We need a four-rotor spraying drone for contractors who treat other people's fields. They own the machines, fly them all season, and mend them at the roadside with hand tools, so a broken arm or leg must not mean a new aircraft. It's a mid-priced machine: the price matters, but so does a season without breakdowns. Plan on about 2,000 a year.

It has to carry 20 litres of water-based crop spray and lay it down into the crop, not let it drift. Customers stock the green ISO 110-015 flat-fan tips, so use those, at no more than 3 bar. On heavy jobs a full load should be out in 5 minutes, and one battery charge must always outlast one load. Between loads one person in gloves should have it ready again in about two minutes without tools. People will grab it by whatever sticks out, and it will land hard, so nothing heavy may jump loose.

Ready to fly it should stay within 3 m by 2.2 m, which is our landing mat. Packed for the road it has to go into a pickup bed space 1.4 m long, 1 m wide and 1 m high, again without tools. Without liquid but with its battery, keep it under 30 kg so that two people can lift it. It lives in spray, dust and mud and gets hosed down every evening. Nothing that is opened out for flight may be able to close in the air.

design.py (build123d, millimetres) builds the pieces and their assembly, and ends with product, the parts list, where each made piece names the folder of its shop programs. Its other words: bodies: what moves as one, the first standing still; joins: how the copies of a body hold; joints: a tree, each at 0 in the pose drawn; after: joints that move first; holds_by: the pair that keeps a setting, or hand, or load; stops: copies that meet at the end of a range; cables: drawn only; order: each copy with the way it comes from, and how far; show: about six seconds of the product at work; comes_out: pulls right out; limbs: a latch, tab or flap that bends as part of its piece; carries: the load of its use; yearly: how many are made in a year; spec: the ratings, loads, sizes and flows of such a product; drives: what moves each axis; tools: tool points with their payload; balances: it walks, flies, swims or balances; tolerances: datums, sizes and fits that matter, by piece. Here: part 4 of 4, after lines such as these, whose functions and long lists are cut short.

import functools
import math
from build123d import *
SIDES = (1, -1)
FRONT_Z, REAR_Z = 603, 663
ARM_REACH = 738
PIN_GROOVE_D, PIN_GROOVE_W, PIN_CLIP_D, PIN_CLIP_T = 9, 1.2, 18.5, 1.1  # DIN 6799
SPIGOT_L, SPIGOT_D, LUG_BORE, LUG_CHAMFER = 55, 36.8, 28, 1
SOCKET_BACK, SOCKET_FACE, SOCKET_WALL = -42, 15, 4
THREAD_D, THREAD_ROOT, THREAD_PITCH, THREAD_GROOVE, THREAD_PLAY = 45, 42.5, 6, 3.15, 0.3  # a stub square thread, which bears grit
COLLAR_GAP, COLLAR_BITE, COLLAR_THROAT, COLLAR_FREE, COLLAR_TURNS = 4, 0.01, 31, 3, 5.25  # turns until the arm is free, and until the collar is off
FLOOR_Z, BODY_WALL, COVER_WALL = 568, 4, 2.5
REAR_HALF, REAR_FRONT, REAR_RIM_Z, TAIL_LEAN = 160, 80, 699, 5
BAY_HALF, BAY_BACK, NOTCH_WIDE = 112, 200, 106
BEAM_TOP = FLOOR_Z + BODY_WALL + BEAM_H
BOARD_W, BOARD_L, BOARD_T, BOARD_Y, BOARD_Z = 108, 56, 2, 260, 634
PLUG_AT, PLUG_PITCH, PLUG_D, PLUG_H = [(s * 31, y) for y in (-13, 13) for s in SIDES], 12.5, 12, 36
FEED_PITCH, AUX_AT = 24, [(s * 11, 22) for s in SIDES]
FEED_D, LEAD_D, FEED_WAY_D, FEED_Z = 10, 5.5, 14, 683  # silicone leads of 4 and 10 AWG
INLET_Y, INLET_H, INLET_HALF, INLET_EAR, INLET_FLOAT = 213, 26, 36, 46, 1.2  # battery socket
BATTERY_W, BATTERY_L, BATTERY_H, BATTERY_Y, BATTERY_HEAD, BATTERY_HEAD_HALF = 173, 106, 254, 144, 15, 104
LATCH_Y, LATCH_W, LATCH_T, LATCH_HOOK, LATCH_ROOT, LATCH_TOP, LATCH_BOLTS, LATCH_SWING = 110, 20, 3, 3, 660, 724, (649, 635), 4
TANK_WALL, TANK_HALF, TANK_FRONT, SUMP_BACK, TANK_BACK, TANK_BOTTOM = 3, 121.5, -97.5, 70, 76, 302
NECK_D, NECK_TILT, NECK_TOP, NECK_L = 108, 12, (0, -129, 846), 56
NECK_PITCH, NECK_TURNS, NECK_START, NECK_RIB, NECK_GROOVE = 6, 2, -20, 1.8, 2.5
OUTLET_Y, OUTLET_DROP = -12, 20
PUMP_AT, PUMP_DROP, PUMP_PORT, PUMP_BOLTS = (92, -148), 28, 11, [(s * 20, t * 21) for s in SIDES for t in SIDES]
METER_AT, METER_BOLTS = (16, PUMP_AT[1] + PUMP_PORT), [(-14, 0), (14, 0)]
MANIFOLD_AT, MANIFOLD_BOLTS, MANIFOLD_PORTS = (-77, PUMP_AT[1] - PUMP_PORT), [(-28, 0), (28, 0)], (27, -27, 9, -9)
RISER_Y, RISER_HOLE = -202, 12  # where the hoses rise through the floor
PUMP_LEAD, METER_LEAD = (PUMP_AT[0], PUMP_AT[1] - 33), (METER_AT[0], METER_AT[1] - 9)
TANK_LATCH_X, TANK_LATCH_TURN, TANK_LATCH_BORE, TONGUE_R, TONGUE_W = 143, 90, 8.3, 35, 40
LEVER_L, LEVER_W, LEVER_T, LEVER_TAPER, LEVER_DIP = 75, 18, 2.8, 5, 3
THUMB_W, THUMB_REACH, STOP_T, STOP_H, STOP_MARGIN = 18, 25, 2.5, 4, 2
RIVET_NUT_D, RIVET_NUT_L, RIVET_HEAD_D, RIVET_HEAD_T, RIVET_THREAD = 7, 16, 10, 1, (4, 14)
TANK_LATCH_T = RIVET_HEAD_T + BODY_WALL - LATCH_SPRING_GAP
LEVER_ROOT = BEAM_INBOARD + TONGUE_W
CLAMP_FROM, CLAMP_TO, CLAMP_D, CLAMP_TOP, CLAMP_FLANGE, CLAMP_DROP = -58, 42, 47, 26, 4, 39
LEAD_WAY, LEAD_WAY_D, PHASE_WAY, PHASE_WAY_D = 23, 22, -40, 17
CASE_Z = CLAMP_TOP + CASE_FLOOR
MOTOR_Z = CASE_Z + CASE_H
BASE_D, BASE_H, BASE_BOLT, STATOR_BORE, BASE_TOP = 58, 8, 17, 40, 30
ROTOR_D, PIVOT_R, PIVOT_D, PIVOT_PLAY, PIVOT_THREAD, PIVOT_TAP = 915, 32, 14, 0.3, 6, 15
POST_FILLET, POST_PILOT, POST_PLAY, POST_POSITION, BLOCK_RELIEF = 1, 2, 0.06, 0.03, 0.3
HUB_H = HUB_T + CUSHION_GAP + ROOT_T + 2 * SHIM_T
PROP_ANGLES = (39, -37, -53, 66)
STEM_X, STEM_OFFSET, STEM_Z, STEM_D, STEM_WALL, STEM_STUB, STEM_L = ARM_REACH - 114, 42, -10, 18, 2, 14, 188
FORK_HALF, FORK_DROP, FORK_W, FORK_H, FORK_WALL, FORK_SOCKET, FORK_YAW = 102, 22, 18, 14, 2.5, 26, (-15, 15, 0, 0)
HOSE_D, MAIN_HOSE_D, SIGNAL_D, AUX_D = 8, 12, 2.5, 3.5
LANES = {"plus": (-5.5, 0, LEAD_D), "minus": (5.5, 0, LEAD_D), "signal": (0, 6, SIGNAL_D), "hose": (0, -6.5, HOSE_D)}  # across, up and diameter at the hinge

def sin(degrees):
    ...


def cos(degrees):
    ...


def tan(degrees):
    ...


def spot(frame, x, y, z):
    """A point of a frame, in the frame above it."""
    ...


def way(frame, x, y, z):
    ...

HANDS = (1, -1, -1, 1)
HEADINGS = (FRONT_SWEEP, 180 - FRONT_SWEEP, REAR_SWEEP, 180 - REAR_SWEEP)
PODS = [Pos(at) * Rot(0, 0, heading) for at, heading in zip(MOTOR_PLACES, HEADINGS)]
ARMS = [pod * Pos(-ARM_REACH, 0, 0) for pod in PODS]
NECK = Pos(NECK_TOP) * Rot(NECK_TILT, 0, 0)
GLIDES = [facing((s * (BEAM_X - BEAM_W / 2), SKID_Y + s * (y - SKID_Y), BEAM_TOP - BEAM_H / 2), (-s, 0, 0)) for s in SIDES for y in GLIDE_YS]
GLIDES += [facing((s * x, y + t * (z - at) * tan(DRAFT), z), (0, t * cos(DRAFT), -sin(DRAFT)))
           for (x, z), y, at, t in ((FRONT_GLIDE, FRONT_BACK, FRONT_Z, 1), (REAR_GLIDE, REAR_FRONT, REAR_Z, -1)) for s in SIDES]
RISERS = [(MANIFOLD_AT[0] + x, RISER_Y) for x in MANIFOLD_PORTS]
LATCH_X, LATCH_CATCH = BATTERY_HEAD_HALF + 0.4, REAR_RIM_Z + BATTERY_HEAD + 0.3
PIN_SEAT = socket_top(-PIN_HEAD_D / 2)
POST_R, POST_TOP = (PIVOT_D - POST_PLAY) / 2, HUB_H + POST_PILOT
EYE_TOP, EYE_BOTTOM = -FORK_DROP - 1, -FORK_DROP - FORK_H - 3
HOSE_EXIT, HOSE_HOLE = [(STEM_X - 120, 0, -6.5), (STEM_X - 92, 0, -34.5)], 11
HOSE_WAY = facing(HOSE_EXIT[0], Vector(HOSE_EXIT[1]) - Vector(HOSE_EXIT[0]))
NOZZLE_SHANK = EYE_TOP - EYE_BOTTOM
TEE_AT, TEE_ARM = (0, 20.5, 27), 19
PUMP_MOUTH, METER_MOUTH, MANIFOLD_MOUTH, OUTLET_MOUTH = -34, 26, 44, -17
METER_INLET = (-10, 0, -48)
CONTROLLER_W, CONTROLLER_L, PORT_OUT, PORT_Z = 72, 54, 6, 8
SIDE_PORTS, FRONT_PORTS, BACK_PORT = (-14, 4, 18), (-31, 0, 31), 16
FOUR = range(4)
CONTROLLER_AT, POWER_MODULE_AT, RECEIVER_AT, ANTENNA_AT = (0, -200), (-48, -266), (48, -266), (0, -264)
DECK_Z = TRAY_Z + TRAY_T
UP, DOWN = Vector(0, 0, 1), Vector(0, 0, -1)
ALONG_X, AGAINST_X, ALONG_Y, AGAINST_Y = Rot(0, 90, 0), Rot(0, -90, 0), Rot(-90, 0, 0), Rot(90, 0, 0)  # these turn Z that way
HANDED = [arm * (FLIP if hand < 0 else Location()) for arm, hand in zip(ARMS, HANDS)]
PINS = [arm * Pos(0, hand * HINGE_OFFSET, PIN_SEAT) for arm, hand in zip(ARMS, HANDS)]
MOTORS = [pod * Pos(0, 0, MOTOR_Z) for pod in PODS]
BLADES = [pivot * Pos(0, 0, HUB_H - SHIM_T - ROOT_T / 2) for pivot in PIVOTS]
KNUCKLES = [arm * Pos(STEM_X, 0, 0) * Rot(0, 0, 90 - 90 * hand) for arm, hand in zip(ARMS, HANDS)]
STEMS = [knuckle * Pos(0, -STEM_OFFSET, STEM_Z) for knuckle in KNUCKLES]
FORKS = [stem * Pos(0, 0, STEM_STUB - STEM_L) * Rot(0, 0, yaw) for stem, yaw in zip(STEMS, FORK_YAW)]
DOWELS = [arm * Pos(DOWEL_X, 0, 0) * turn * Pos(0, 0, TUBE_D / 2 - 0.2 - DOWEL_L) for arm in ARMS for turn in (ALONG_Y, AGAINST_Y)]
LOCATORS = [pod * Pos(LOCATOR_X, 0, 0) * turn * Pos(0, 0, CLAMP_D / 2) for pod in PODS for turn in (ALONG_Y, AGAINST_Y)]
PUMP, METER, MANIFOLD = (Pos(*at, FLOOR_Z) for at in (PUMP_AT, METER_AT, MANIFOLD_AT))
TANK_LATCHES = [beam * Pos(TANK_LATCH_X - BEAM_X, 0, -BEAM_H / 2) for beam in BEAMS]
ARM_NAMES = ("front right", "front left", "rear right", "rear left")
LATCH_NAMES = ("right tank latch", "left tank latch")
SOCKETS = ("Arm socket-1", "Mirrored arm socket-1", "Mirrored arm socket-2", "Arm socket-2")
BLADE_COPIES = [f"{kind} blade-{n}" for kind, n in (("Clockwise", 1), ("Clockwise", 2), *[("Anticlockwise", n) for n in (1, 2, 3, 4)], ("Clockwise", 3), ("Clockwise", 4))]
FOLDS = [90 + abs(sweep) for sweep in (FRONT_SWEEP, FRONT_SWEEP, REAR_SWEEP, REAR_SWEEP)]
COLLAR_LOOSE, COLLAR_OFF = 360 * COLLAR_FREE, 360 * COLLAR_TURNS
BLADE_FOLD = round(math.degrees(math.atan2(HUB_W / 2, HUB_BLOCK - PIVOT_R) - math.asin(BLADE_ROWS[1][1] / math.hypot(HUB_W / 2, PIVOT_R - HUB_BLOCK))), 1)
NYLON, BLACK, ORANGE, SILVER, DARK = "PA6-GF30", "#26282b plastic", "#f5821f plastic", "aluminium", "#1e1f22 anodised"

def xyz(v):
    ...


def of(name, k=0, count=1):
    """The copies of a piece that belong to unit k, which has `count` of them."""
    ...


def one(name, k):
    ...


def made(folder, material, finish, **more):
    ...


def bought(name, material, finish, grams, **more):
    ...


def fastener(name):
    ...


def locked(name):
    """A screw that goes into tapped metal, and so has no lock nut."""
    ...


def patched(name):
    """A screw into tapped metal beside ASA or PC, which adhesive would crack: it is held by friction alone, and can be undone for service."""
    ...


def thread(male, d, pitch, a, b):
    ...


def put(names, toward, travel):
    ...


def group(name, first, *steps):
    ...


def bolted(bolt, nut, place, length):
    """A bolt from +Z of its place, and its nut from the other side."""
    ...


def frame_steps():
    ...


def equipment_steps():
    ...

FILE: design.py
def arm_steps(k):
    out, n = way(ARMS[k], 1, 0, 0), k + 1
    lower, upper = ([one(name, 2 * k + i) for name in ("Bearing outer ring", "Bearing inner ring")] for i in (0, 1))
    washers = of("Blade washer", k, 4)
    return [
        group(f"arm {n}", one("Root lug", k), *[put(one("Hinge bush", 2 * k + i), way(HANDED[k], 0, 0, 1 - 2 * i), 15) for i in (0, 1)], put(one("Lug bush", k), -out, 12),
              put(one("Arm tube", k), out, SPIGOT_L + 10), *[put(one("Lug dowel", i), way(DOWELS[i], 0, 0, 1), 10) for i in (2 * k, 2 * k + 1)],
              put(one("Thread sleeve", k), out, 750), put(one("Collar ring", k), out, 750)),
        put(f"@arm {n}", out, 70), put(one("Hinge pin", k), UP, 70), put(one("Pin clip", k), out, PIN_CLIP_D),
        {"put": [one("Lock collar", k)], "path": [xyz(out * THREAD_PITCH * math.ceil(COLLAR_TURNS)), xyz(out * 750)], "lead": THREAD_PITCH, "at": xyz(ARMS[k].position)},
        put(one("Stem clamp", k), out, 180), *bolted(one("Stem clamp screw", k), one("Stem clamp nut", k), KNUCKLES[k] * ALONG_Y, 16),
        put(one("Hose sleeve", k), way(ARMS[k] * HOSE_WAY, 0, 0, 1), 18),
        group(f"bell {n}", one("Rotor bell", k), put(one("Motor shaft", k), UP, 40), put(one("Magnet ring", k), DOWN, 30)),
        group(f"motor {n}", one("Motor base", k), put(lower, DOWN, 20), put([one("Bearing spacer", k), one("Wave washer", k)], UP, 20), put(upper, UP, 12), put(one("Stator", k), UP, 30),
              put(f"@bell {n}", UP, 35), put(one("Shaft washer", k), DOWN, 10), put(one("Shaft screw", k), DOWN, 20)),
        group(f"controller {n}", one("Case floor", k), put([one("Speed controller", k), one("Lead bush", k)], UP, 10)),
        group(f"lamp {n}", one("Lamp lens", k), put(one("Lamp", k), -out, 20)),
        group(f"pod {n}", one("Controller case", k), put(one("Grommet", k), UP, 10), put(f"@motor {n}", UP, 10), put(of("Motor screw", k, 4), DOWN, 25), put(f"@controller {n}", DOWN, 30),
              put(one("Pod clamp", k), DOWN, 10), put(of("Case screw", k, 4), DOWN, 25), put(f"@lamp {n}", out, 12)),
        put(f"@pod {n}", out, 110), *[put(one("Locating screw", i), way(LOCATORS[i], 0, 0, 1), 12) for i in (2 * k, 2 * k + 1)],
        put(of("Pod clamp screw", k, 3), way(PODS[k], 0, 1, 0), 20),
        group(f"fork {n}", one("Nozzle fork", k), put(one("Nozzle stem", k), UP, 35), put(one("Stem head", k), UP, 70), put(one("Hose tee", k), way(FORKS[k], 0, 1, 0), 15),
              put(one("Fork screw", k), way(FORKS[k], 0, 1, 0), 25), put(one("Fork nut", k), way(FORKS[k], 0, -1, 0), 12),
              *[put([one("Nozzle body", i), one("Nozzle cap", i)], DOWN, 30) for i in (2 * k, 2 * k + 1)], put(of("Nozzle inlet", k, 2), UP, 12)),
        put(f"@fork {n}", DOWN, 40), put(one("Stem bolt", k), way(STEMS[k], 1, 0, 0), 43), put(one("Stem nut", k), way(STEMS[k], -1, 0, 0), 10),
        put(one("Propeller hub", k), UP, 10), put(of("Hub screw", k, 4), UP, 30), put(of("Blade cushion", k, 2), UP, 25), put(washers[::2], UP, 25),
        put(BLADE_COPIES[2 * k:2 * k + 2], UP, 25),
        put(washers[1::2], UP, 10), put(one("Hub top plate", k), UP, 10), put(of("Pivot screw", k, 2), UP, 25)]


def closing_steps():
    axis = way(NECK, 0, 0, 1)
    return [put(["Canopy seal-1", "Cover seal-1"], UP, 90), put("Canopy-1", UP, 90), put("Rear cover-1", UP, 40), put(of("Cover screw", 0, 6), DOWN, 170), put(of("Wing screw", 0, 4), UP, 30),
            *[put(one("Tank glide", n), way(glide, 0, 0, 1), 10) for n, glide in enumerate(GLIDES)],
            group("cap", "Filler cap-1", put("Cap gasket-1", -axis, 30), put("Vent valve-1", axis, 15)),
            group("strainer", "Strainer-1", put("Neck gasket-1", -axis, 65)),
            group("tank", "Tank-1", put(of("Tank foot", 0, 4), DOWN, 10), put("Tank outlet-1", DOWN, 10), put("@strainer", axis, 70), put("@cap", axis, 35) | {"lead": NECK_PITCH, "at": list(NECK_TOP)}),
            put("@tank", UP, 530),
            *[put(one("Tank latch", n), DOWN, 10) | {"turn": {"at": xyz(latch.position), "axis": xyz(DOWN), "angle": TANK_LATCH_TURN}} for n, latch in enumerate(TANK_LATCHES)],
            *[put(of(name, 0, 2), DOWN, 20) for name in ("Latch sleeve", "Latch wave washer", "Latch washer", "Latch screw")], put("Battery-1", UP, 290)]


def arm_bodies(k):
    name = ARM_NAMES[k]

    def listed(*kinds):
        return [copy for kind, count in kinds for copy in of(kind, k, count)]

    return {
        f"{name} arm": listed(("Root lug", 1), ("Hinge bush", 2), ("Lug bush", 1), ("Lug dowel", 2), ("Arm tube", 1), ("Hose sleeve", 1), ("Thread sleeve", 1), ("Collar ring", 1),
                              ("Locating screw", 2), ("Wave washer", 1), ("Pod clamp", 1), ("Pod clamp screw", 3), ("Case floor", 1), ("Controller case", 1),
                              ("Speed controller", 1), ("Grommet", 1), ("Lead bush", 1), ("Case screw", 4), ("Lamp lens", 1), ("Lamp", 1), ("Motor base", 1), ("Motor screw", 4), ("Stator", 1),
                              ("Bearing outer ring", 2), ("Stem clamp", 1), ("Stem clamp screw", 1), ("Stem clamp nut", 1), ("Stem bolt", 1), ("Stem nut", 1)),
        f"{name} collar": listed(("Lock collar", 1)),
        f"{name} rotor": listed(("Rotor bell", 1), ("Magnet ring", 1), ("Motor shaft", 1), ("Bearing inner ring", 2), ("Bearing spacer", 1), ("Shaft washer", 1),
                                ("Shaft screw", 1), ("Propeller hub", 1), ("Hub screw", 4), ("Hub top plate", 1), ("Blade cushion", 2), ("Blade washer", 4), ("Pivot screw", 2)),
        f"{name} blade 1": [BLADE_COPIES[2 * k]], f"{name} blade 2": [BLADE_COPIES[2 * k + 1]],
        f"{name} fork": listed(("Nozzle stem", 1), ("Stem head", 1), ("Nozzle fork", 1), ("Hose tee", 1), ("Fork screw", 1), ("Fork nut", 1), ("Nozzle body", 2), ("Nozzle cap", 2), ("Nozzle inlet", 2))}


def arm_joints(k):
    """The rear arm folds first, with its fork swung up, over the front arm; then the front arm folds beneath it."""
    name, rear, hand = ARM_NAMES[k], ARM_NAMES[2 + k % 2], HANDS[k]
    first = {f"{rear} lock": COLLAR_LOOSE, f"{rear} fork swing": 90}
    if k < 2:
        first |= {f"{rear} fold": FOLDS[2], f"{name} lock": COLLAR_LOOSE}
    return [
        {"name": f"{name} fold", "type": "hinge", "on": "frame", "moves": f"{name} arm", "at": xyz(PINS[k].position - UP * PIN_SEAT), "axis": [0, 0, hand],
         "range": [0, FOLDS[k]], "after": first, "holds_by": [one("Lock collar", k), SOCKETS[k]]},
        # the collar frees the arm while it is still on its thread; it comes off only for service
        {"name": f"{name} lock", "type": "screw", "on": f"{name} arm", "moves": f"{name} collar", "at": xyz(spot(ARMS[k], SOCKET_FACE, 0, 0)),
         "axis": xyz(way(ARMS[k], 1, 0, 0)), "pitch": THREAD_PITCH, "range": [0, COLLAR_OFF], "comes_out": True, "holds_by": [one("Collar ring", k), one("Lock collar", k)]},
        {"name": f"{name} rotor", "type": "hinge", "on": f"{name} arm", "moves": f"{name} rotor", "at": xyz(spot(MOTORS[k], 0, 0, 18)), "axis": [0, 0, -hand]},
        *[{"name": f"{name} blade {i + 1} fold", "type": "hinge", "on": f"{name} rotor", "moves": f"{name} blade {i + 1}", "at": xyz(BLADES[2 * k + i].position),
           "axis": [0, 0, 1], "range": [-BLADE_FOLD, BLADE_FOLD], "holds_by": [one("Blade washer", 4 * k + 2 * i + 1), BLADE_COPIES[2 * k + i]]} for i in (0, 1)],
        {"name": f"{name} fork swing", "type": "hinge", "on": f"{name} arm", "moves": f"{name} fork", "at": xyz(STEMS[k].position), "axis": xyz(way(STEMS[k], -1, 0, 0)),
         "range": [0, 90], "holds_by": [one("Stem clamp", k), one("Stem head", k)]}]


def arm_joins(k):
    pairs = [("Root lug", "Arm tube", "glue"), ("Thread sleeve", "Arm tube", "glue"), ("Pod clamp", "Arm tube", "clamp"), ("Pod clamp", "Lamp lens", "clamp"), ("Stem clamp", "Arm tube", "clamp"),
             ("Nozzle fork", "Nozzle stem", "clamp"), ("Stem head", "Nozzle stem", "glue"), ("Speed controller", "Case floor", "glue"), ("Lamp", "Lamp lens", "glue"), ("Stator", "Motor base", "glue"),
             ("Magnet ring", "Rotor bell", "glue"), ("Motor shaft", "Rotor bell", "press"), ("Lead bush", "Case floor", "press"), ("Hose sleeve", "Arm tube", "press"),
             ("Lug bush", "Root lug", "press"), ("Grommet", "Controller case", "snap")]
    twice = [("Hinge bush", "Root lug"), ("Lug dowel", "Root lug"), ("Bearing inner ring", "Motor shaft")]
    return [[one(a, k), one(b, k), how] for a, b, how in pairs] + [[copy, one(b, k), "press"] for a, b in twice for copy in of(a, k, 2)] + [
        [one("Bearing outer ring", 2 * k), one("Motor base", k), "press"], [one("Wall grommet", k), ("Front module-1", "Rear module-1")[k // 2], "snap"]]


def cable(d, finish, *stretches):
    """A lead or hose from (body, corners) stretches; each corner is rounded to a little over three diameters."""
    corners = [(body, Vector(p)) for body, points in stretches for p in points]
    ways = [(b - a).normalized() for (_, a), (_, b) in zip(corners, corners[1:])]
    through = [[corners[0][0], xyz(corners[0][1]), xyz(ways[0])]]
    for (body, p), before, after in zip(corners[1:-1], ways, ways[1:]):
        back = 3.1 * d * tan(before.get_angle(after) / 2)
        through += [[body, xyz(p - before * back), xyz(before)], [body, xyz(p + after * back), xyz(after)]] if back > 0.5 else [[body, xyz(p), xyz(after)]]
    return {"d": d, "finish": finish, "through": through + [[corners[-1][0], xyz(corners[-1][1]), xyz(ways[-1])]]}


BEAM_LANES = {"plus": (137, 603.5), "minus": (144.5, 603.5), "signal": (131.8, 617), "hose": (136.5, 612), "aux": (134, 586)}  # x and z
COIL_FROM, COIL_STEP, COIL_R, COIL_TURNS = 100, 22, 16, 4

def arm_cables(k):
    """Leads and hose lie in the tube as a loose twist of four turns, which has 100 to give; a fold draws out 65 of it through the lug's bush."""
    arm, fork, s, front = f"{ARM_NAMES[k]} arm", f"{ARM_NAMES[k]} fork", SIDES[k % 2], k < 2

    def lane(name, x, z=None):
        return spot(ARMS[k], x, LANES[name][0] * HANDS[k], LANES[name][1] if z is None else z)

    def side(*points):
        return [(s * x, y, z) for x, y, z in points]

    def beam(name, *ys):
        x, z = BEAM_LANES[name]
        return side(*[(x, y, z) for y in ys])

    def twist(name):
        start, corners = math.degrees(math.atan2(LANES[name][1], LANES[name][0])), range(4 * COIL_TURNS + 1)
        turns = [spot(ARMS[k], COIL_FROM + n * COIL_STEP, COIL_R * cos(start + 90 * n) * HANDS[k], COIL_R * sin(start + 90 * n)) for n in corners]
        return [lane(name, 24), lane(name, COIL_FROM - 25), *turns, lane(name, COIL_FROM + corners[-1] * COIL_STEP + 28)]

    def to_pod(name, turn, high):
        return arm, [*twist(name), lane(name, ARM_REACH + turn), lane(name, ARM_REACH + turn, high), lane(name, ARM_REACH + 6, high)]

    leads = []
    for n, (name, finish) in enumerate((("plus", "red rubber"), ("minus", "black rubber"))):
        px, py, high = abs(PLUG_AT[k][0]), BOARD_Y + PLUG_AT[k][1] + (n - 0.5) * PLUG_PITCH, REAR_RIM_Z + (5 if front else 13)
        start = side((px, py, BOARD_Z + BOARD_T + PLUG_H), (px, py, high))
        if front:
            start += side((127 + 8 * n, 206 + 3 * n, high)) + beam(name, 200 + n) + [lane(name, -63.4 + 4 * n, 0.5)]
        else:
            start += side((129 + 9 * n, 216 + 3 * n, high)) + [lane(name, -78 + 8 * n - 6 * (1 - n), high - REAR_Z), lane(name, -78 + 8 * n - 6 * (1 - n))]
        leads.append(cable(LEAD_D, finish, ("frame", start + [lane(name, -30)]), to_pod(name, 25, CASE_Z + 7)))
    signal = side(*[(x, CONTROLLER_AT[1] + SIDE_PORTS[k // 2], DECK_Z + PORT_Z) for x in (CONTROLLER_W / 2 + PORT_OUT, 90)])
    signal += [lane("signal", -66)] if front else beam("signal", -186, 157) + [lane("signal", -94)]
    leads.append(cable(SIGNAL_D, "white rubber", ("frame", signal + [lane("signal", -30)]), to_pod("signal", 19, CASE_Z + 4)))
    leads += [cable(LEAD_D, "black rubber", (arm, [spot(PODS[k], PHASE_WAY + 3.3 * cos(a), 3.3 * sin(a), z) for z in (CASE_Z + 11, MOTOR_Z + BASE_H - 2.5)])) for a in (0, 120, 240)]
    leads.append(cable(1.6, "black rubber", (arm, [lane("signal", ARM_REACH + x, z) for x, z in ((6, CASE_Z + 9), (27, CASE_Z + 9), (27, 0), (CLAMP_TO + 4, 0))])))

    # The feed hose runs unbroken from the manifold to the tee. It hangs in a bow behind the stem, long enough for the fork's swing.
    x, low = RISERS[k][0], FLOOR_Z - PUMP_DROP
    feed = [(x, MANIFOLD_AT[1] + OUTLET_MOUTH, low), (x, RISER_Y, low)]
    if front:
        feed += [(x, RISER_Y, FRONT_Z + LANES["hose"][1]), *side((118, RISER_Y, FRONT_Z + LANES["hose"][1]))[:s > 0], lane("hose", -56)]
    else:
        feed += [(x, RISER_Y, BEAM_LANES["hose"][1]), *beam("hose", RISER_Y, 166), lane("hose", -77)]
    x, y, z = TEE_AT
    bow = spot(ARMS[k], STEM_X + 26, (y - STEM_OFFSET) * HANDS[k], HOSE_EXIT[1][2])
    hoses = [cable(HOSE_D, "clear", ("frame", feed + [lane("hose", -30)]), (arm, [*twist("hose"), *[spot(ARMS[k], *p) for p in HOSE_EXIT]]),
                   (fork, [bow, spot(FORKS[k], x, y, z + TEE_ARM + 25), spot(FORKS[k], x, y, z + TEE_ARM)]))]
    hoses += [cable(HOSE_D, "clear", (fork, [spot(FORKS[k], *p) for p in ((t * TEE_ARM, y, z), (t * (TEE_ARM + 9), y, z), (t * FORK_HALF, 0, z + 15), (t * FORK_HALF, 0, EYE_TOP + 14))])) for t in SIDES]
    return leads + hoses


def frame_cables():
    top, deck, high = BOARD_Z + BOARD_T, DECK_Z + PORT_Z, REAR_RIM_Z + 12
    aux_x, aux_y, (beam_x, beam_z) = AUX_AT[0][0], BOARD_Y + AUX_AT[0][1], BEAM_LANES["aux"]
    front, back, (pump_x, pump_y) = CONTROLLER_AT[1] - CONTROLLER_L / 2 - PORT_OUT, CONTROLLER_AT[1] + CONTROLLER_L / 2 + PORT_OUT, PUMP_LEAD

    def aux(s):
        return [(s * x, y, z) for x, y, z in ((aux_x, aux_y, top), (aux_x, aux_y, high), (aux_x, 235, high), (62, 235, high), (121, 203, high), (122.5, 188, beam_z),
                                              (beam_x, 160, beam_z), (beam_x, -188, beam_z))]

    runs = [(FEED_D, finish, [(x, INLET_Y + 4, FEED_Z), (x, BOARD_Y, FEED_Z), (x, BOARD_Y, top)]) for x, finish in ((FEED_PITCH / 2, "red rubber"), (-FEED_PITCH / 2, "black rubber"))]
    pump_top, pump_port = FLOOR_Z - PUMP_DROP + 23, CONTROLLER_AT[1] + SIDE_PORTS[2]
    runs += [(AUX_D, "black rubber", aux(1) + [(pump_x + 2, pump_y, beam_z), (pump_x + 2, pump_y, pump_top)]),
             (AUX_D, "black rubber", aux(-1) + [(-108, -186, beam_z), (-96, -186, deck), (-96, POWER_MODULE_AT[1], deck), (POWER_MODULE_AT[0] - 21, POWER_MODULE_AT[1], deck)]),
             (2, "white rubber", [(CONTROLLER_W / 2 + PORT_OUT, pump_port, deck), (pump_x - 2, pump_port, deck), (pump_x - 2, pump_y, pump_top)]),
             (2, "white rubber", [(BACK_PORT, back, deck), (*METER_LEAD, deck), (*METER_LEAD, FLOOR_Z)])]
    runs += [(d, finish, [(port, y + reach, deck), (port, front, deck)])
             for port, (_, y), reach, d, finish in zip(FRONT_PORTS, (POWER_MODULE_AT, ANTENNA_AT, RECEIVER_AT), (17, 23, 17), (3, 3, 2), ("black rubber", "black rubber", "white rubber"))]
    # The suction hose lies in the tank's front groove, and is uncoupled at the outlet before the tank is lifted
    inlet, low = spot(METER, *METER_INLET), TANK_BOTTOM - OUTLET_DROP
    runs += [(MAIN_HOSE_D, "clear", [(0, OUTLET_Y - 24, low), (0, TANK_FRONT - 3, low), (0, TANK_FRONT - 3, 430), (inlet.X, inlet.Y, 495), inlet])]
    return [cable(d, finish, ("frame", points)) for d, finish, points in runs]


def each(joint, values):
    return {f"{name} {joint}": value for name, value in zip(ARM_NAMES, values) if value is not None}


# For folding, each hub stands across its arm and both blades trail inward; the front blades point outward until the rear arms have passed.
PARKED = [2880 + (-hand * (heading + 90 + hand * 16 - angle)) % 360 for hand, heading, angle in zip(HANDS, HEADINGS, PROP_ANGLES)]
MOTOR, PUMP_UNIT = "frameless outer-rotor motor 96 x 20, 100 rpm/V, 52 V 120 A", "diaphragm pump with brushless motor, driver and pressure cut-out set to 280 kPa, 52 V 100 W, 8 L/min free, 600 kPa"
NOZZLE = "flat-fan nozzle ISO 110-015 (green) with anti-drip shut-off valve and bayonet cap, 0.6 L/min at 300 kPa"
TAPE = "self-adhesive closed-cell EPDM foam tape 4 x 2, from the roll"
INLET = "sealed blade power socket 60 V, 200 A steady and 480 A for 10 s, anti-spark, floating contacts"
SHORT_LIMITER, LARGE_WASHER = "compression limiter 5.4 x 8 x 4", "large washer 5.3 x 15 x 1.2"

product = {
    "name": "Four-rotor crop sprayer, 20 L",
    "yearly": 2000,
    "balances": True,
    "pieces": {
        "Front module": made("front_module", NYLON, BLACK), "Rear module": made("rear_module", NYLON, BLACK),
        "Side beam": made("side_beam", "aluminium 6063-T6", DARK),
        "Canopy": made("canopy", "ASA", ORANGE), "Rear cover": made("rear_cover", "ASA", ORANGE),
        "Beam doubler": made("beam_doubler", "aluminium 6061-T6", SILVER),
        "Battery guide": made("battery_guide", NYLON, BLACK), "Battery latch": made("battery_latch", NYLON, BLACK),
        "Arm clip": made("arm_clip", "TPU", BLACK),  # Shore 74 D
        "Leg socket": made("leg_socket", NYLON, BLACK), "Skid tee": made("skid_tee", NYLON, BLACK),
        "Brace clamp": made("brace_clamp", NYLON, BLACK), "Mirrored brace clamp": made("brace_clamp_mirrored", NYLON, BLACK),
        "Leg": made("leg", "aluminium 6061-T6", DARK), "Brace": made("brace", "aluminium 6061-T6", DARK), "Skid": made("skid", "aluminium 6061-T6", DARK),
        "Skid sleeve": made("skid_sleeve", "foam", "#34363a foam"), "Skid plug": made("skid_plug", "rubber EPDM", "black rubber"),
        "Arm socket": made("arm_socket", "aluminium A380", "#26282b paint"),
        "Mirrored arm socket": made("arm_socket_mirrored", "aluminium A380", "#26282b paint"),
        "Backing plate": made("backing_plate", "aluminium 6061-T6", SILVER),
        "Hinge pin": made("hinge_pin", "stainless steel 420", "stainless steel"),
        "Root lug": made("root_lug", "aluminium 6061-T6", DARK),
        "Lock collar": made("lock_collar", NYLON, BLACK), "Thread sleeve": made("thread_sleeve", "aluminium 6061-T6", SILVER),
        "Pod clamp": made("pod_clamp", "aluminium 6061-T6", SILVER), "Case floor": made("case_floor", "aluminium 5052-H32", SILVER),
        "Controller case": made("controller_case", "aluminium A380", "#d4d6d9 paint"), "Lamp lens": made("lamp_lens", "PC", "clear"),
        "Motor base": made("motor_base", "aluminium 6061-T6", DARK), "Bearing spacer": made("bearing_spacer", "stainless steel 303", "stainless steel"),
        "Motor shaft": made("motor_shaft", "stainless steel 303", "stainless steel"), "Rotor bell": made("rotor_bell", "aluminium 6061-T6", SILVER),
        "Propeller hub": made("propeller_hub", "aluminium 6061-T6", SILVER), "Hub top plate": made("hub_top_plate", "aluminium 6061-T6", SILVER),
        "Clockwise blade": made("blade_cw", NYLON, "#3a3c42 plastic"), "Anticlockwise blade": made("blade_ccw", NYLON, "#3a3c42 plastic"),
        "Stem clamp": made("stem_clamp", NYLON, BLACK), "Nozzle stem": made("nozzle_stem", "aluminium 6061-T6", DARK),
        "Stem head": made("stem_head", "aluminium 6061-T6", DARK), "Nozzle fork": made("nozzle_fork", NYLON, BLACK),
        "Avionics tray": made("avionics_tray", "aluminium 5052-H32", SILVER), "Distribution board": made("distribution_board", "FR4", "black"),
        "Tank": made("tank", "HDPE", "#f1f1f0 plastic"),
        "Tank foot": made("tank_foot", "HDPE", BLACK), "Tank latch": made("tank_latch", NYLON, BLACK),
        "Filler cap": made("filler_cap", "PP", BLACK),
        "Cap gasket": made("cap_gasket", "rubber EPDM", "black rubber"), "Neck gasket": made("neck_gasket", "rubber EPDM", "black rubber"),
        "Arm tube": bought("roll-wrapped carbon fibre tube 40 x 37, cut to 759, drilled and slotted to order", "carbon fibre", "#222326 plastic", 212),
        "Hinge bush": bought("flanged PTFE-lined bronze plain bearing 10 x 12 x 12", "phosphor bronze", "bronze", 4),
        "Stator": bought(MOTOR, "electrical steel M270-35A", "copper", 640), "Magnet ring": bought(MOTOR, "steel", "blackened steel", 135),
        # 6001-2RS C3: with a rubber seal on each side
        "Bearing outer ring": {"bought": "BEARING 6001"}, "Bearing inner ring": {"bought": "BEARING 6001"},
        "Wave washer": bought("bearing preload wave washer 21 x 27 x 0.3, free height 2.5, 60 N", "spring steel", "blackened steel", 0.5, flexible=True),
        "Collar ring": {"bought": "ORING 42x2.5", "material": "rubber EPDM", "finish": "black rubber"}, "Lug dowel": fastener("ISO2338 3x5"),
        "Speed controller": bought("potted field-oriented speed controller 52 V 150 A", "epoxy", "black plastic", 130),
        "Lamp": bought("LED navigation lamp module 5 V 1 W", "FR4", "white plastic", 5),
        "Shaft washer": bought("shaft end washer 6.4 x 16 x 1.6", "stainless steel 304", "stainless steel", 2),
        "Blade washer": bought("acetal thrust washer 14.2 x 26 x 1", "acetal (POM)", "white plastic", 0.5),
        "Blade cushion": bought("rubber washer 16 x 22 x 2, Shore 60 A", "rubber EPDM", "black rubber", 0.4),
        "Frame washer": bought(LARGE_WASHER, "stainless steel 304", "stainless steel", 1.5),
        "Frame sleeve": bought("compression limiter 5.4 x 8 x 8", "stainless steel 304", "stainless steel", 1.7),
        # as long as the wall is thick: socket, sleeve and backing plate are clamped metal to metal
        "Socket sleeve": bought(SHORT_LIMITER, "stainless steel 304", "stainless steel", 0.9),
        "Latch sleeve": bought(SHORT_LIMITER, "stainless steel 304", "stainless steel", 0.9),
        "Latch washer": bought(LARGE_WASHER, "stainless steel 304", "stainless steel", 1.5),
        "Latch rivet nut": bought("knurled closed-end blind rivet nut M5, flat head, grip 0.5 to 3", "stainless steel 304", "stainless steel", 3.5,
                                  threads=[thread(False, 5, 0.8, *[(0, 0, z) for z in RIVET_THREAD])]),
        "Latch wave washer": bought("wave washer 9 x 15 x 0.3, free height 1.2, 60 N/mm", "stainless spring steel 301", "stainless steel", 0.3, flexible=True),
        "Latch screw": locked("ISO4762 M5x16"),
        "Canopy seal": bought(TAPE, "foam", "#26282b foam", 2), "Cover seal": bought(TAPE, "foam", "#26282b foam", 2),
        "Bung": bought("tapered rubber bung 10", "rubber EPDM", "black rubber", 0.8),
        "Wall grommet": bought("split cable grommet 25, for four cables", "rubber EPDM", "black rubber", 3),
        "Floor grommet": bought("cable grommet 12 x 8", "rubber EPDM", "black rubber", 0.5), "Feed grommet": bought("cable grommet 14 x 10", "rubber EPDM", "black rubber", 0.6),
        "Lug bush": bought("push-in cable bush 28 x 24", "PA6", BLACK, 1.6), "Beam bush": bought("open end bush for box section 50 x 25 x 2", "PA6", BLACK, 1.4),
        "Nozzle body": bought(NOZZLE, "acetal (POM)", BLACK, 26, threads=[thread(True, 12, 1, (0, 0, NOZZLE_SHANK - 4), (0, 0, NOZZLE_SHANK + 6))]),
        "Nozzle cap": bought(NOZZLE, "acetal (POM)", "#12a866 plastic", 9),
        "Nozzle inlet": bought("push-in hose fitting 8 mm, female M12 x 1", "acetal (POM)", "#2c3a8c plastic", 4, threads=[thread(False, 12, 1, (0, 0, 0), (0, 0, 7))]),
        "Hose tee": bought("push-in hose tee 8 mm with mounting tab", "acetal (POM)", "#2c3a8c plastic", 10),
        "Pump": bought(PUMP_UNIT, "PP", "black plastic", 300, threads=[thread(False, 4, 0.7, (x, y, 0), (x, y, -9.5)) for x, y in PUMP_BOLTS]),
        "Pump rotor": bought(PUMP_UNIT, "steel", "blackened steel", 90),
        "Grommet": bought("cable grommet 17 x 12.5", "rubber EPDM", "black rubber", 0.8), "Lead bush": bought("push-in cable bush 22 x 20", "rubber EPDM", "black rubber", 0.8),
        "Hose sleeve": bought("push-in protective sleeve 11 x 8 x 16", "rubber EPDM", "black rubber", 1),
        "Link hose": bought("polyurethane hose 12 x 8 for push-in fittings, 36 long", "TPU", "clear", 3),
        "Pressure hose": bought("polyurethane hose 12 x 8 for push-in fittings, 111 long", "TPU", "clear", 8),
        "Manifold": bought("push-in hose manifold, 12 mm to 4 x 8 mm", "acetal (POM)", "black plastic", 40,
                           threads=[thread(False, 3, 0.5, (x, y, 0), (x, y, -8)) for x, y in MANIFOLD_BOLTS]),
        "Flow meter": bought("turbine flow meter 5 V, 0.5 to 10 L/min", "acetal (POM)", "white plastic", 55,
                             threads=[thread(False, 3, 0.5, (x, y, 0), (x, y, -8)) for x, y in METER_BOLTS]),
        "Tank glide": bought("push-in polyurethane stem bumper 16 x 4, for a 5 mm hole", "TPU", BLACK, 0.8),
        "Tank outlet": bought("spin-weld tank elbow with 12 mm shut-off coupling", "HDPE", "black plastic", 15),
        "Strainer": bought("filler basket strainer 110 mm", "PP", "white plastic", 25), "Vent valve": bought("push-in tank vent valve 12 mm", "rubber EPDM", "#4a4c50 plastic", 2),
        "Flight controller": bought("flight controller with three inertial units and barometer, 5 V 5 W", "aluminium", DARK, 90),
        "Power module": bought("power module 52 V to 5 V 3 A with voltage monitor", "aluminium", DARK, 40),
        "Receiver": bought("radio receiver and data link 5 V 2 W", "ABS", "black plastic", 25),
        "Satellite antenna": bought("satellite receiver with compass 5 V 0.5 W", "ABS", "black plastic", 40),
        "Power plug": bought("pair of 7 mm bullet plugs and sockets in poled housings, 150 A", "PA6", "red plastic", 24),
        "Battery socket": bought(INLET, "PA6", "black plastic", 30), "Socket contact": bought(INLET, "copper", "brass", 20),
        "Battery": bought("hard-cased plug-in lithium battery pack 14S 51.8 V 22 Ah 25C with protection board, fuse, thermistor and switch", "PC-ABS", "#45484d plastic", 7000),
        "Cover screw": fastener("TAPPING 2.9x9.5"), "Tray screw": fastener("TAPPING 2.9x9.5"), "Board screw": fastener("TAPPING 2.9x9.5"),
        "Battery socket screw": fastener("ISO4762 M3x12"), "Battery socket nut": fastener("ISO10511 M3"), "Manifold screw": fastener("ISO4762 M3x10"),
        "Bay screw": fastener("ISO7380 M4x16"), "Bay nut": fastener("ISO10511 M4"), "Ear screw": fastener("ISO7380 M4x16"), "Ear nut": fastener("ISO10511 M4"),
        "Locating screw": locked("ISO7380 M4x6"), "Wing screw": patched("ISO4762 M3x8"), "Meter screw": fastener("ISO4762 M3x10"),
        "Clip screw": fastener("ISO7380 M4x16"), "Clip nut": fastener("ISO10511 M4"), "Frame bolt": fastener("ISO4762 M5x25"), "Frame nut": fastener("ISO7040 M5"),
        "Gear bolt": fastener("ISO7380 M4x40"), "Gear nut": fastener("ISO10511 M4"), "Socket screw": locked("ISO4762 M5x25"), "Pin clip": fastener("DIN6799 9"),
        "Pod clamp screw": patched("ISO4762 M4x14"), "Case screw": locked("ISO4762 M4x16"), "Motor screw": locked("ISO7380 M4x10"),
        "Shaft screw": locked("ISO7380 M6x12"), "Hub screw": locked("ISO4762 M4x14"), "Pivot screw": locked("ISO7380 M6x16"),
        "Stem clamp screw": fastener("ISO4762 M4x16"), "Stem clamp nut": fastener("ISO10511 M4"), "Stem bolt": fastener("ISO7380 M4x40"), "Stem nut": fastener("ISO10511 M4"),
        "Fork screw": fastener("ISO4762 M3x20"), "Fork nut": fastener("ISO10511 M3"), "Pump screw": fastener("ISO4762 M4x12"),
    },
    "bodies": {"frame": ["Front module-1"], **{name: members for k in FOUR for name, members in arm_bodies(k).items()},
               "pump rotor": ["Pump rotor-1"], "battery": ["Battery-1"], **{name: [one("Tank latch", n)] for n, name in enumerate(LATCH_NAMES)},
               "tank": ["Tank-1", *of("Tank foot", 0, 4), "Tank outlet-1", "Strainer-1", "Neck gasket-1"], "cap": ["Filler cap-1", "Cap gasket-1", "Vent valve-1"]},
    "joins": [*[join for k in FOUR for join in arm_joins(k)],
              *[[one(name, n), one("Skid", n // 2), "press"] for name in ("Skid sleeve", "Skid plug") for n in FOUR],
              # on self-adhesive damping pads
              *[[name, "Avionics tray-1", "glue"] for name in ("Flight controller-1", "Power module-1", "Receiver-1", "Satellite antenna-1")],
              *[[one("Tank glide", n), (*of("Side beam", 0, 2), "Front module-1", "Rear module-1")[n // 2], "press"] for n in range(8)],
              ["Canopy seal-1", "Front module-1", "glue"], ["Cover seal-1", "Rear module-1", "glue"],
              *[[copy, "Front module-1", "snap"] for copy in of("Floor grommet", 0, 5)], *[[copy, "Rear module-1", "snap"] for copy in of("Feed grommet", 0, 2)],
              *[[one("Bung", n), "Rear module-1", "press"] for n in FOUR], *[[one("Beam bush", n), one("Side beam", n // 2), "press"] for n in FOUR],
              *[[one("Frame sleeve", n), one("Leg socket", n // 2), "press"] for n in range(8)],
              *[[one("Socket sleeve", n), ("Front module-1", "Rear module-1")[n // 8], "press"] for n in range(16)],
              *[[one("Latch rivet nut", n), one("Side beam", n), "crimp"] for n in (0, 1)],
              *[[plug, "Distribution board-1", "solder"] for plug in of("Power plug", 0, 4)],
              *[[name, "Tank-1", "weld"] for name in (*of("Tank foot", 0, 4), "Tank outlet-1")],
              ["Neck gasket-1", "Strainer-1", "press"], ["Neck gasket-1", "Tank-1", "rests"],
              # gripped by the collets of push-in fittings and sealed by their O-rings
              *[[name, "Pump-1", "press"] for name in ("Pressure hose-1", "Link hose-1")], ["Link hose-1", "Flow meter-1", "press"], ["Pressure hose-1", "Manifold-1", "press"],
              ["Vent valve-1", "Filler cap-1", "snap"], ["Cap gasket-1", "Filler cap-1", "press"]],
    "joints": [*[joint for k in FOUR for joint in arm_joints(k)],
               {"name": "pump", "type": "hinge", "on": "frame", "moves": "pump rotor", "at": xyz(spot(PUMP, 0, -45, -PUMP_DROP)), "axis": [0, 1, 0]},
               {"name": "battery lift", "type": "slide", "on": "frame", "moves": "battery", "at": [0, INLET_Y, REAR_RIM_Z], "axis": [0, 0, 1], "range": [0, 290], "comes_out": True,
                "after": {"battery latch": LATCH_SWING}, "holds_by": "hand"},
               {"name": "tank lift", "type": "slide", "on": "frame", "moves": "tank", "at": [0, OUTLET_Y, BEAM_TOP], "axis": [0, 0, 1], "range": [0, 530], "comes_out": True,
                "after": {name: TANK_LATCH_TURN for name in LATCH_NAMES}, "holds_by": "hand"},  # it lifts only when both latches are open
               *[{"name": name, "type": "hinge", "on": "frame", "moves": name, "at": xyz(spot(TANK_LATCHES[n], 0, 0, -TANK_LATCH_T / 2)), "axis": xyz(DOWN), "range": [0, TANK_LATCH_TURN],
                  "after": {f"{name} lever": LEVER_DIP}, "holds_by": [one("Latch wave washer", n), one("Tank latch", n)]} for n, name in enumerate(LATCH_NAMES)],
               {"name": "filler cap", "type": "screw", "on": "tank", "moves": "cap", "at": list(NECK_TOP), "axis": xyz(way(NECK, 0, 0, 1)), "pitch": NECK_PITCH,
                "range": [0, 360 * (NECK_TURNS + 2)], "comes_out": True}],
    "limbs": [{"name": "battery latch", "of": "Battery latch-1", "box": [[BATTERY_HEAD_HALF - 5, LATCH_Y - LATCH_W, LATCH_ROOT + 1], [BAY_HALF, LATCH_Y + LATCH_W, LATCH_TOP + 1]],
               "at": [LATCH_X + LATCH_T / 2, LATCH_Y, LATCH_ROOT], "axis": [0, 1, 0], "range": [0, LATCH_SWING]},
              *[{"name": f"{name} lever", "of": one("Tank latch", n), "box": [[-LEVER_W, LEVER_ROOT + 1, -TANK_LATCH_T - 1], [THUMB_REACH + 1, LEVER_L + THUMB_W, STOP_H + 1]],
                 "at": xyz(spot(TANK_LATCHES[n], 0, LEVER_ROOT, LEVER_T / 2 - TANK_LATCH_T)), "axis": xyz(way(TANK_LATCHES[n], -1, 0, 0)), "range": [0, LEVER_DIP]} for n, name in enumerate(LATCH_NAMES)]],
    "stops": [{"joint": "battery lift", "at": 0, "between": ["Battery-1", "Battery guide-1"]}, {"joint": "tank lift", "at": 0, "between": ["Tank-1", "Side beam-1"]},
              *[{"joint": name, "at": at, "between": [one("Tank latch", n), one("Side beam", n)]} for n, name in enumerate(LATCH_NAMES) for at in (0, TANK_LATCH_TURN)],
              *[{"joint": f"{ARM_NAMES[k]} fold", "at": 0, "between": [one("Arm tube", k), SOCKETS[k]]} for k in FOUR],
              *[{"joint": f"{ARM_NAMES[k]} fold", "at": FOLDS[k], "between": [one("Arm tube", k), one("Arm clip", (k + 2) % 4)]} for k in FOUR]],
    # 100 rpm/V gives 0.095 N m an ampere: 50 A steady, 115 A at peak; 5180 rpm unloaded, which the speed controllers cap at 4350.
    # With a full tank a rotor hovers at 2900 rpm and 4.2 N m, and pulls 260 N at 4350 rpm and 9.7 N m.
    "drives": [*[{"joint": f"{ARM_NAMES[k]} rotor", "by": [one("Stator", k), one("Magnet ring", k)], "rated": 4.8, "peak": 11, "speed": 26100} for k in FOUR],
               {"joint": "pump", "by": ["Pump-1", "Pump rotor-1"], "rated": 0.25, "peak": 0.5, "speed": 21000}],
    # Each pair of posts, and of counterbores, is finished in one set-up; together their positions use up no more than the play.
    "tolerances": {name: {"general": "ISO 2768-mK", "features": [{"at": [s * PIVOT_R, r, z], "position": POST_POSITION} for s in SIDES]}
                   for name, r, z in (("Propeller hub", POST_R, HUB_H + POST_PILOT / 2), ("Hub top plate", PIVOT_D / 2, POST_PILOT / 2))},
    "tools": [{"on": "Tank-1", "at": [0, OUTLET_Y, 520], "payload_kg": 20}],
    "carries": [{"on": ["Tank-1"], "newtons": 200}],
    # Rails:
    #   51.8 V, 115 A in hover and 460 A in bursts of 10 s (115 A to any one rotor): battery, its fuse and switch, battery socket, 4 AWG pair, distribution board
    #   5 V, 3 A: power module, fed from the board through a 3 A fuse and the left beam
    # Rotors: each speed controller takes 51.8 V by a pair of 150 A plugs and 10 AWG silicone leads through socket, lug and tube (the front pairs through the beams),
    #   a signal lead from the flight controller, and feeds its stator by three 10 AWG phase leads and its lamp by a two-core lead
    # Pump: 51.8 V, 2 A from the board through a 5 A fuse and the right beam; speed signal from the flight controller
    # Flow meter, receiver, satellite antenna: 5 V and data on one lead each from the flight controller
    # Stop: disarming cuts all speed signals; the battery's switch, or pulling the battery, cuts both rails
    # Liquid: tank outlet, 12 mm hose, flow meter, pump, manifold, 8 mm hose inside each arm, tee, two nozzles
    "cables": [*frame_cables(), *[lead for k in FOUR for lead in arm_cables(k)]],
    "order": [*frame_steps(), *equipment_steps(), *[step for k in FOUR for step in arm_steps(k)], *closing_steps()],
    "show": [{"move": each("rotor", [720] * 4), "light": True, "seconds": 0.8},
             {"move": {**each("rotor", [PARKED[0] - 180, PARKED[1] - 180, *PARKED[2:]]), "pump": 2160}, "seconds": 2.4, "steady": True},
             {"move": {**each("blade 1 fold", [86] * 4), **each("blade 2 fold", [-86] * 4), **each("lock", [COLLAR_LOOSE] * 4), **each("fork swing", [None, None, 90, 90])}, "seconds": 0.9},
             {"move": each("fold", [None, None, *FOLDS[2:]]), "seconds": 1},
             {"move": each("rotor", PARKED[:2]), "seconds": 0.4},
             {"move": each("fold", FOLDS[:2]), "seconds": 1},
             {"move": each("fork swing", [None, None, 0, 0]), "seconds": 0.4}],
    "spec": {"grams": 25100, "volts": 51.8, "watts": 5500, "size": [None, None, 868],
             # The tank is vented and bears only its liquid's head; a rotor pulls 260 N at peak; the full tank pulls on its latches with 3 g.
             "loads": [{"in": "Tank-1", "bar": 0.1}, {"on": "Propeller hub-1", "newtons": 260, "way": [0, 0, 1]}, {"on": "Tank-1", "newtons": 650, "way": [0, 0, 1]}],
             "flows": [{"of": "water", "bar": 0.1, "in": [0, OUTLET_Y, TANK_BOTTOM + 10], "out": [0, OUTLET_Y - 22, TANK_BOTTOM - OUTLET_DROP], "bore": 8}]},
}
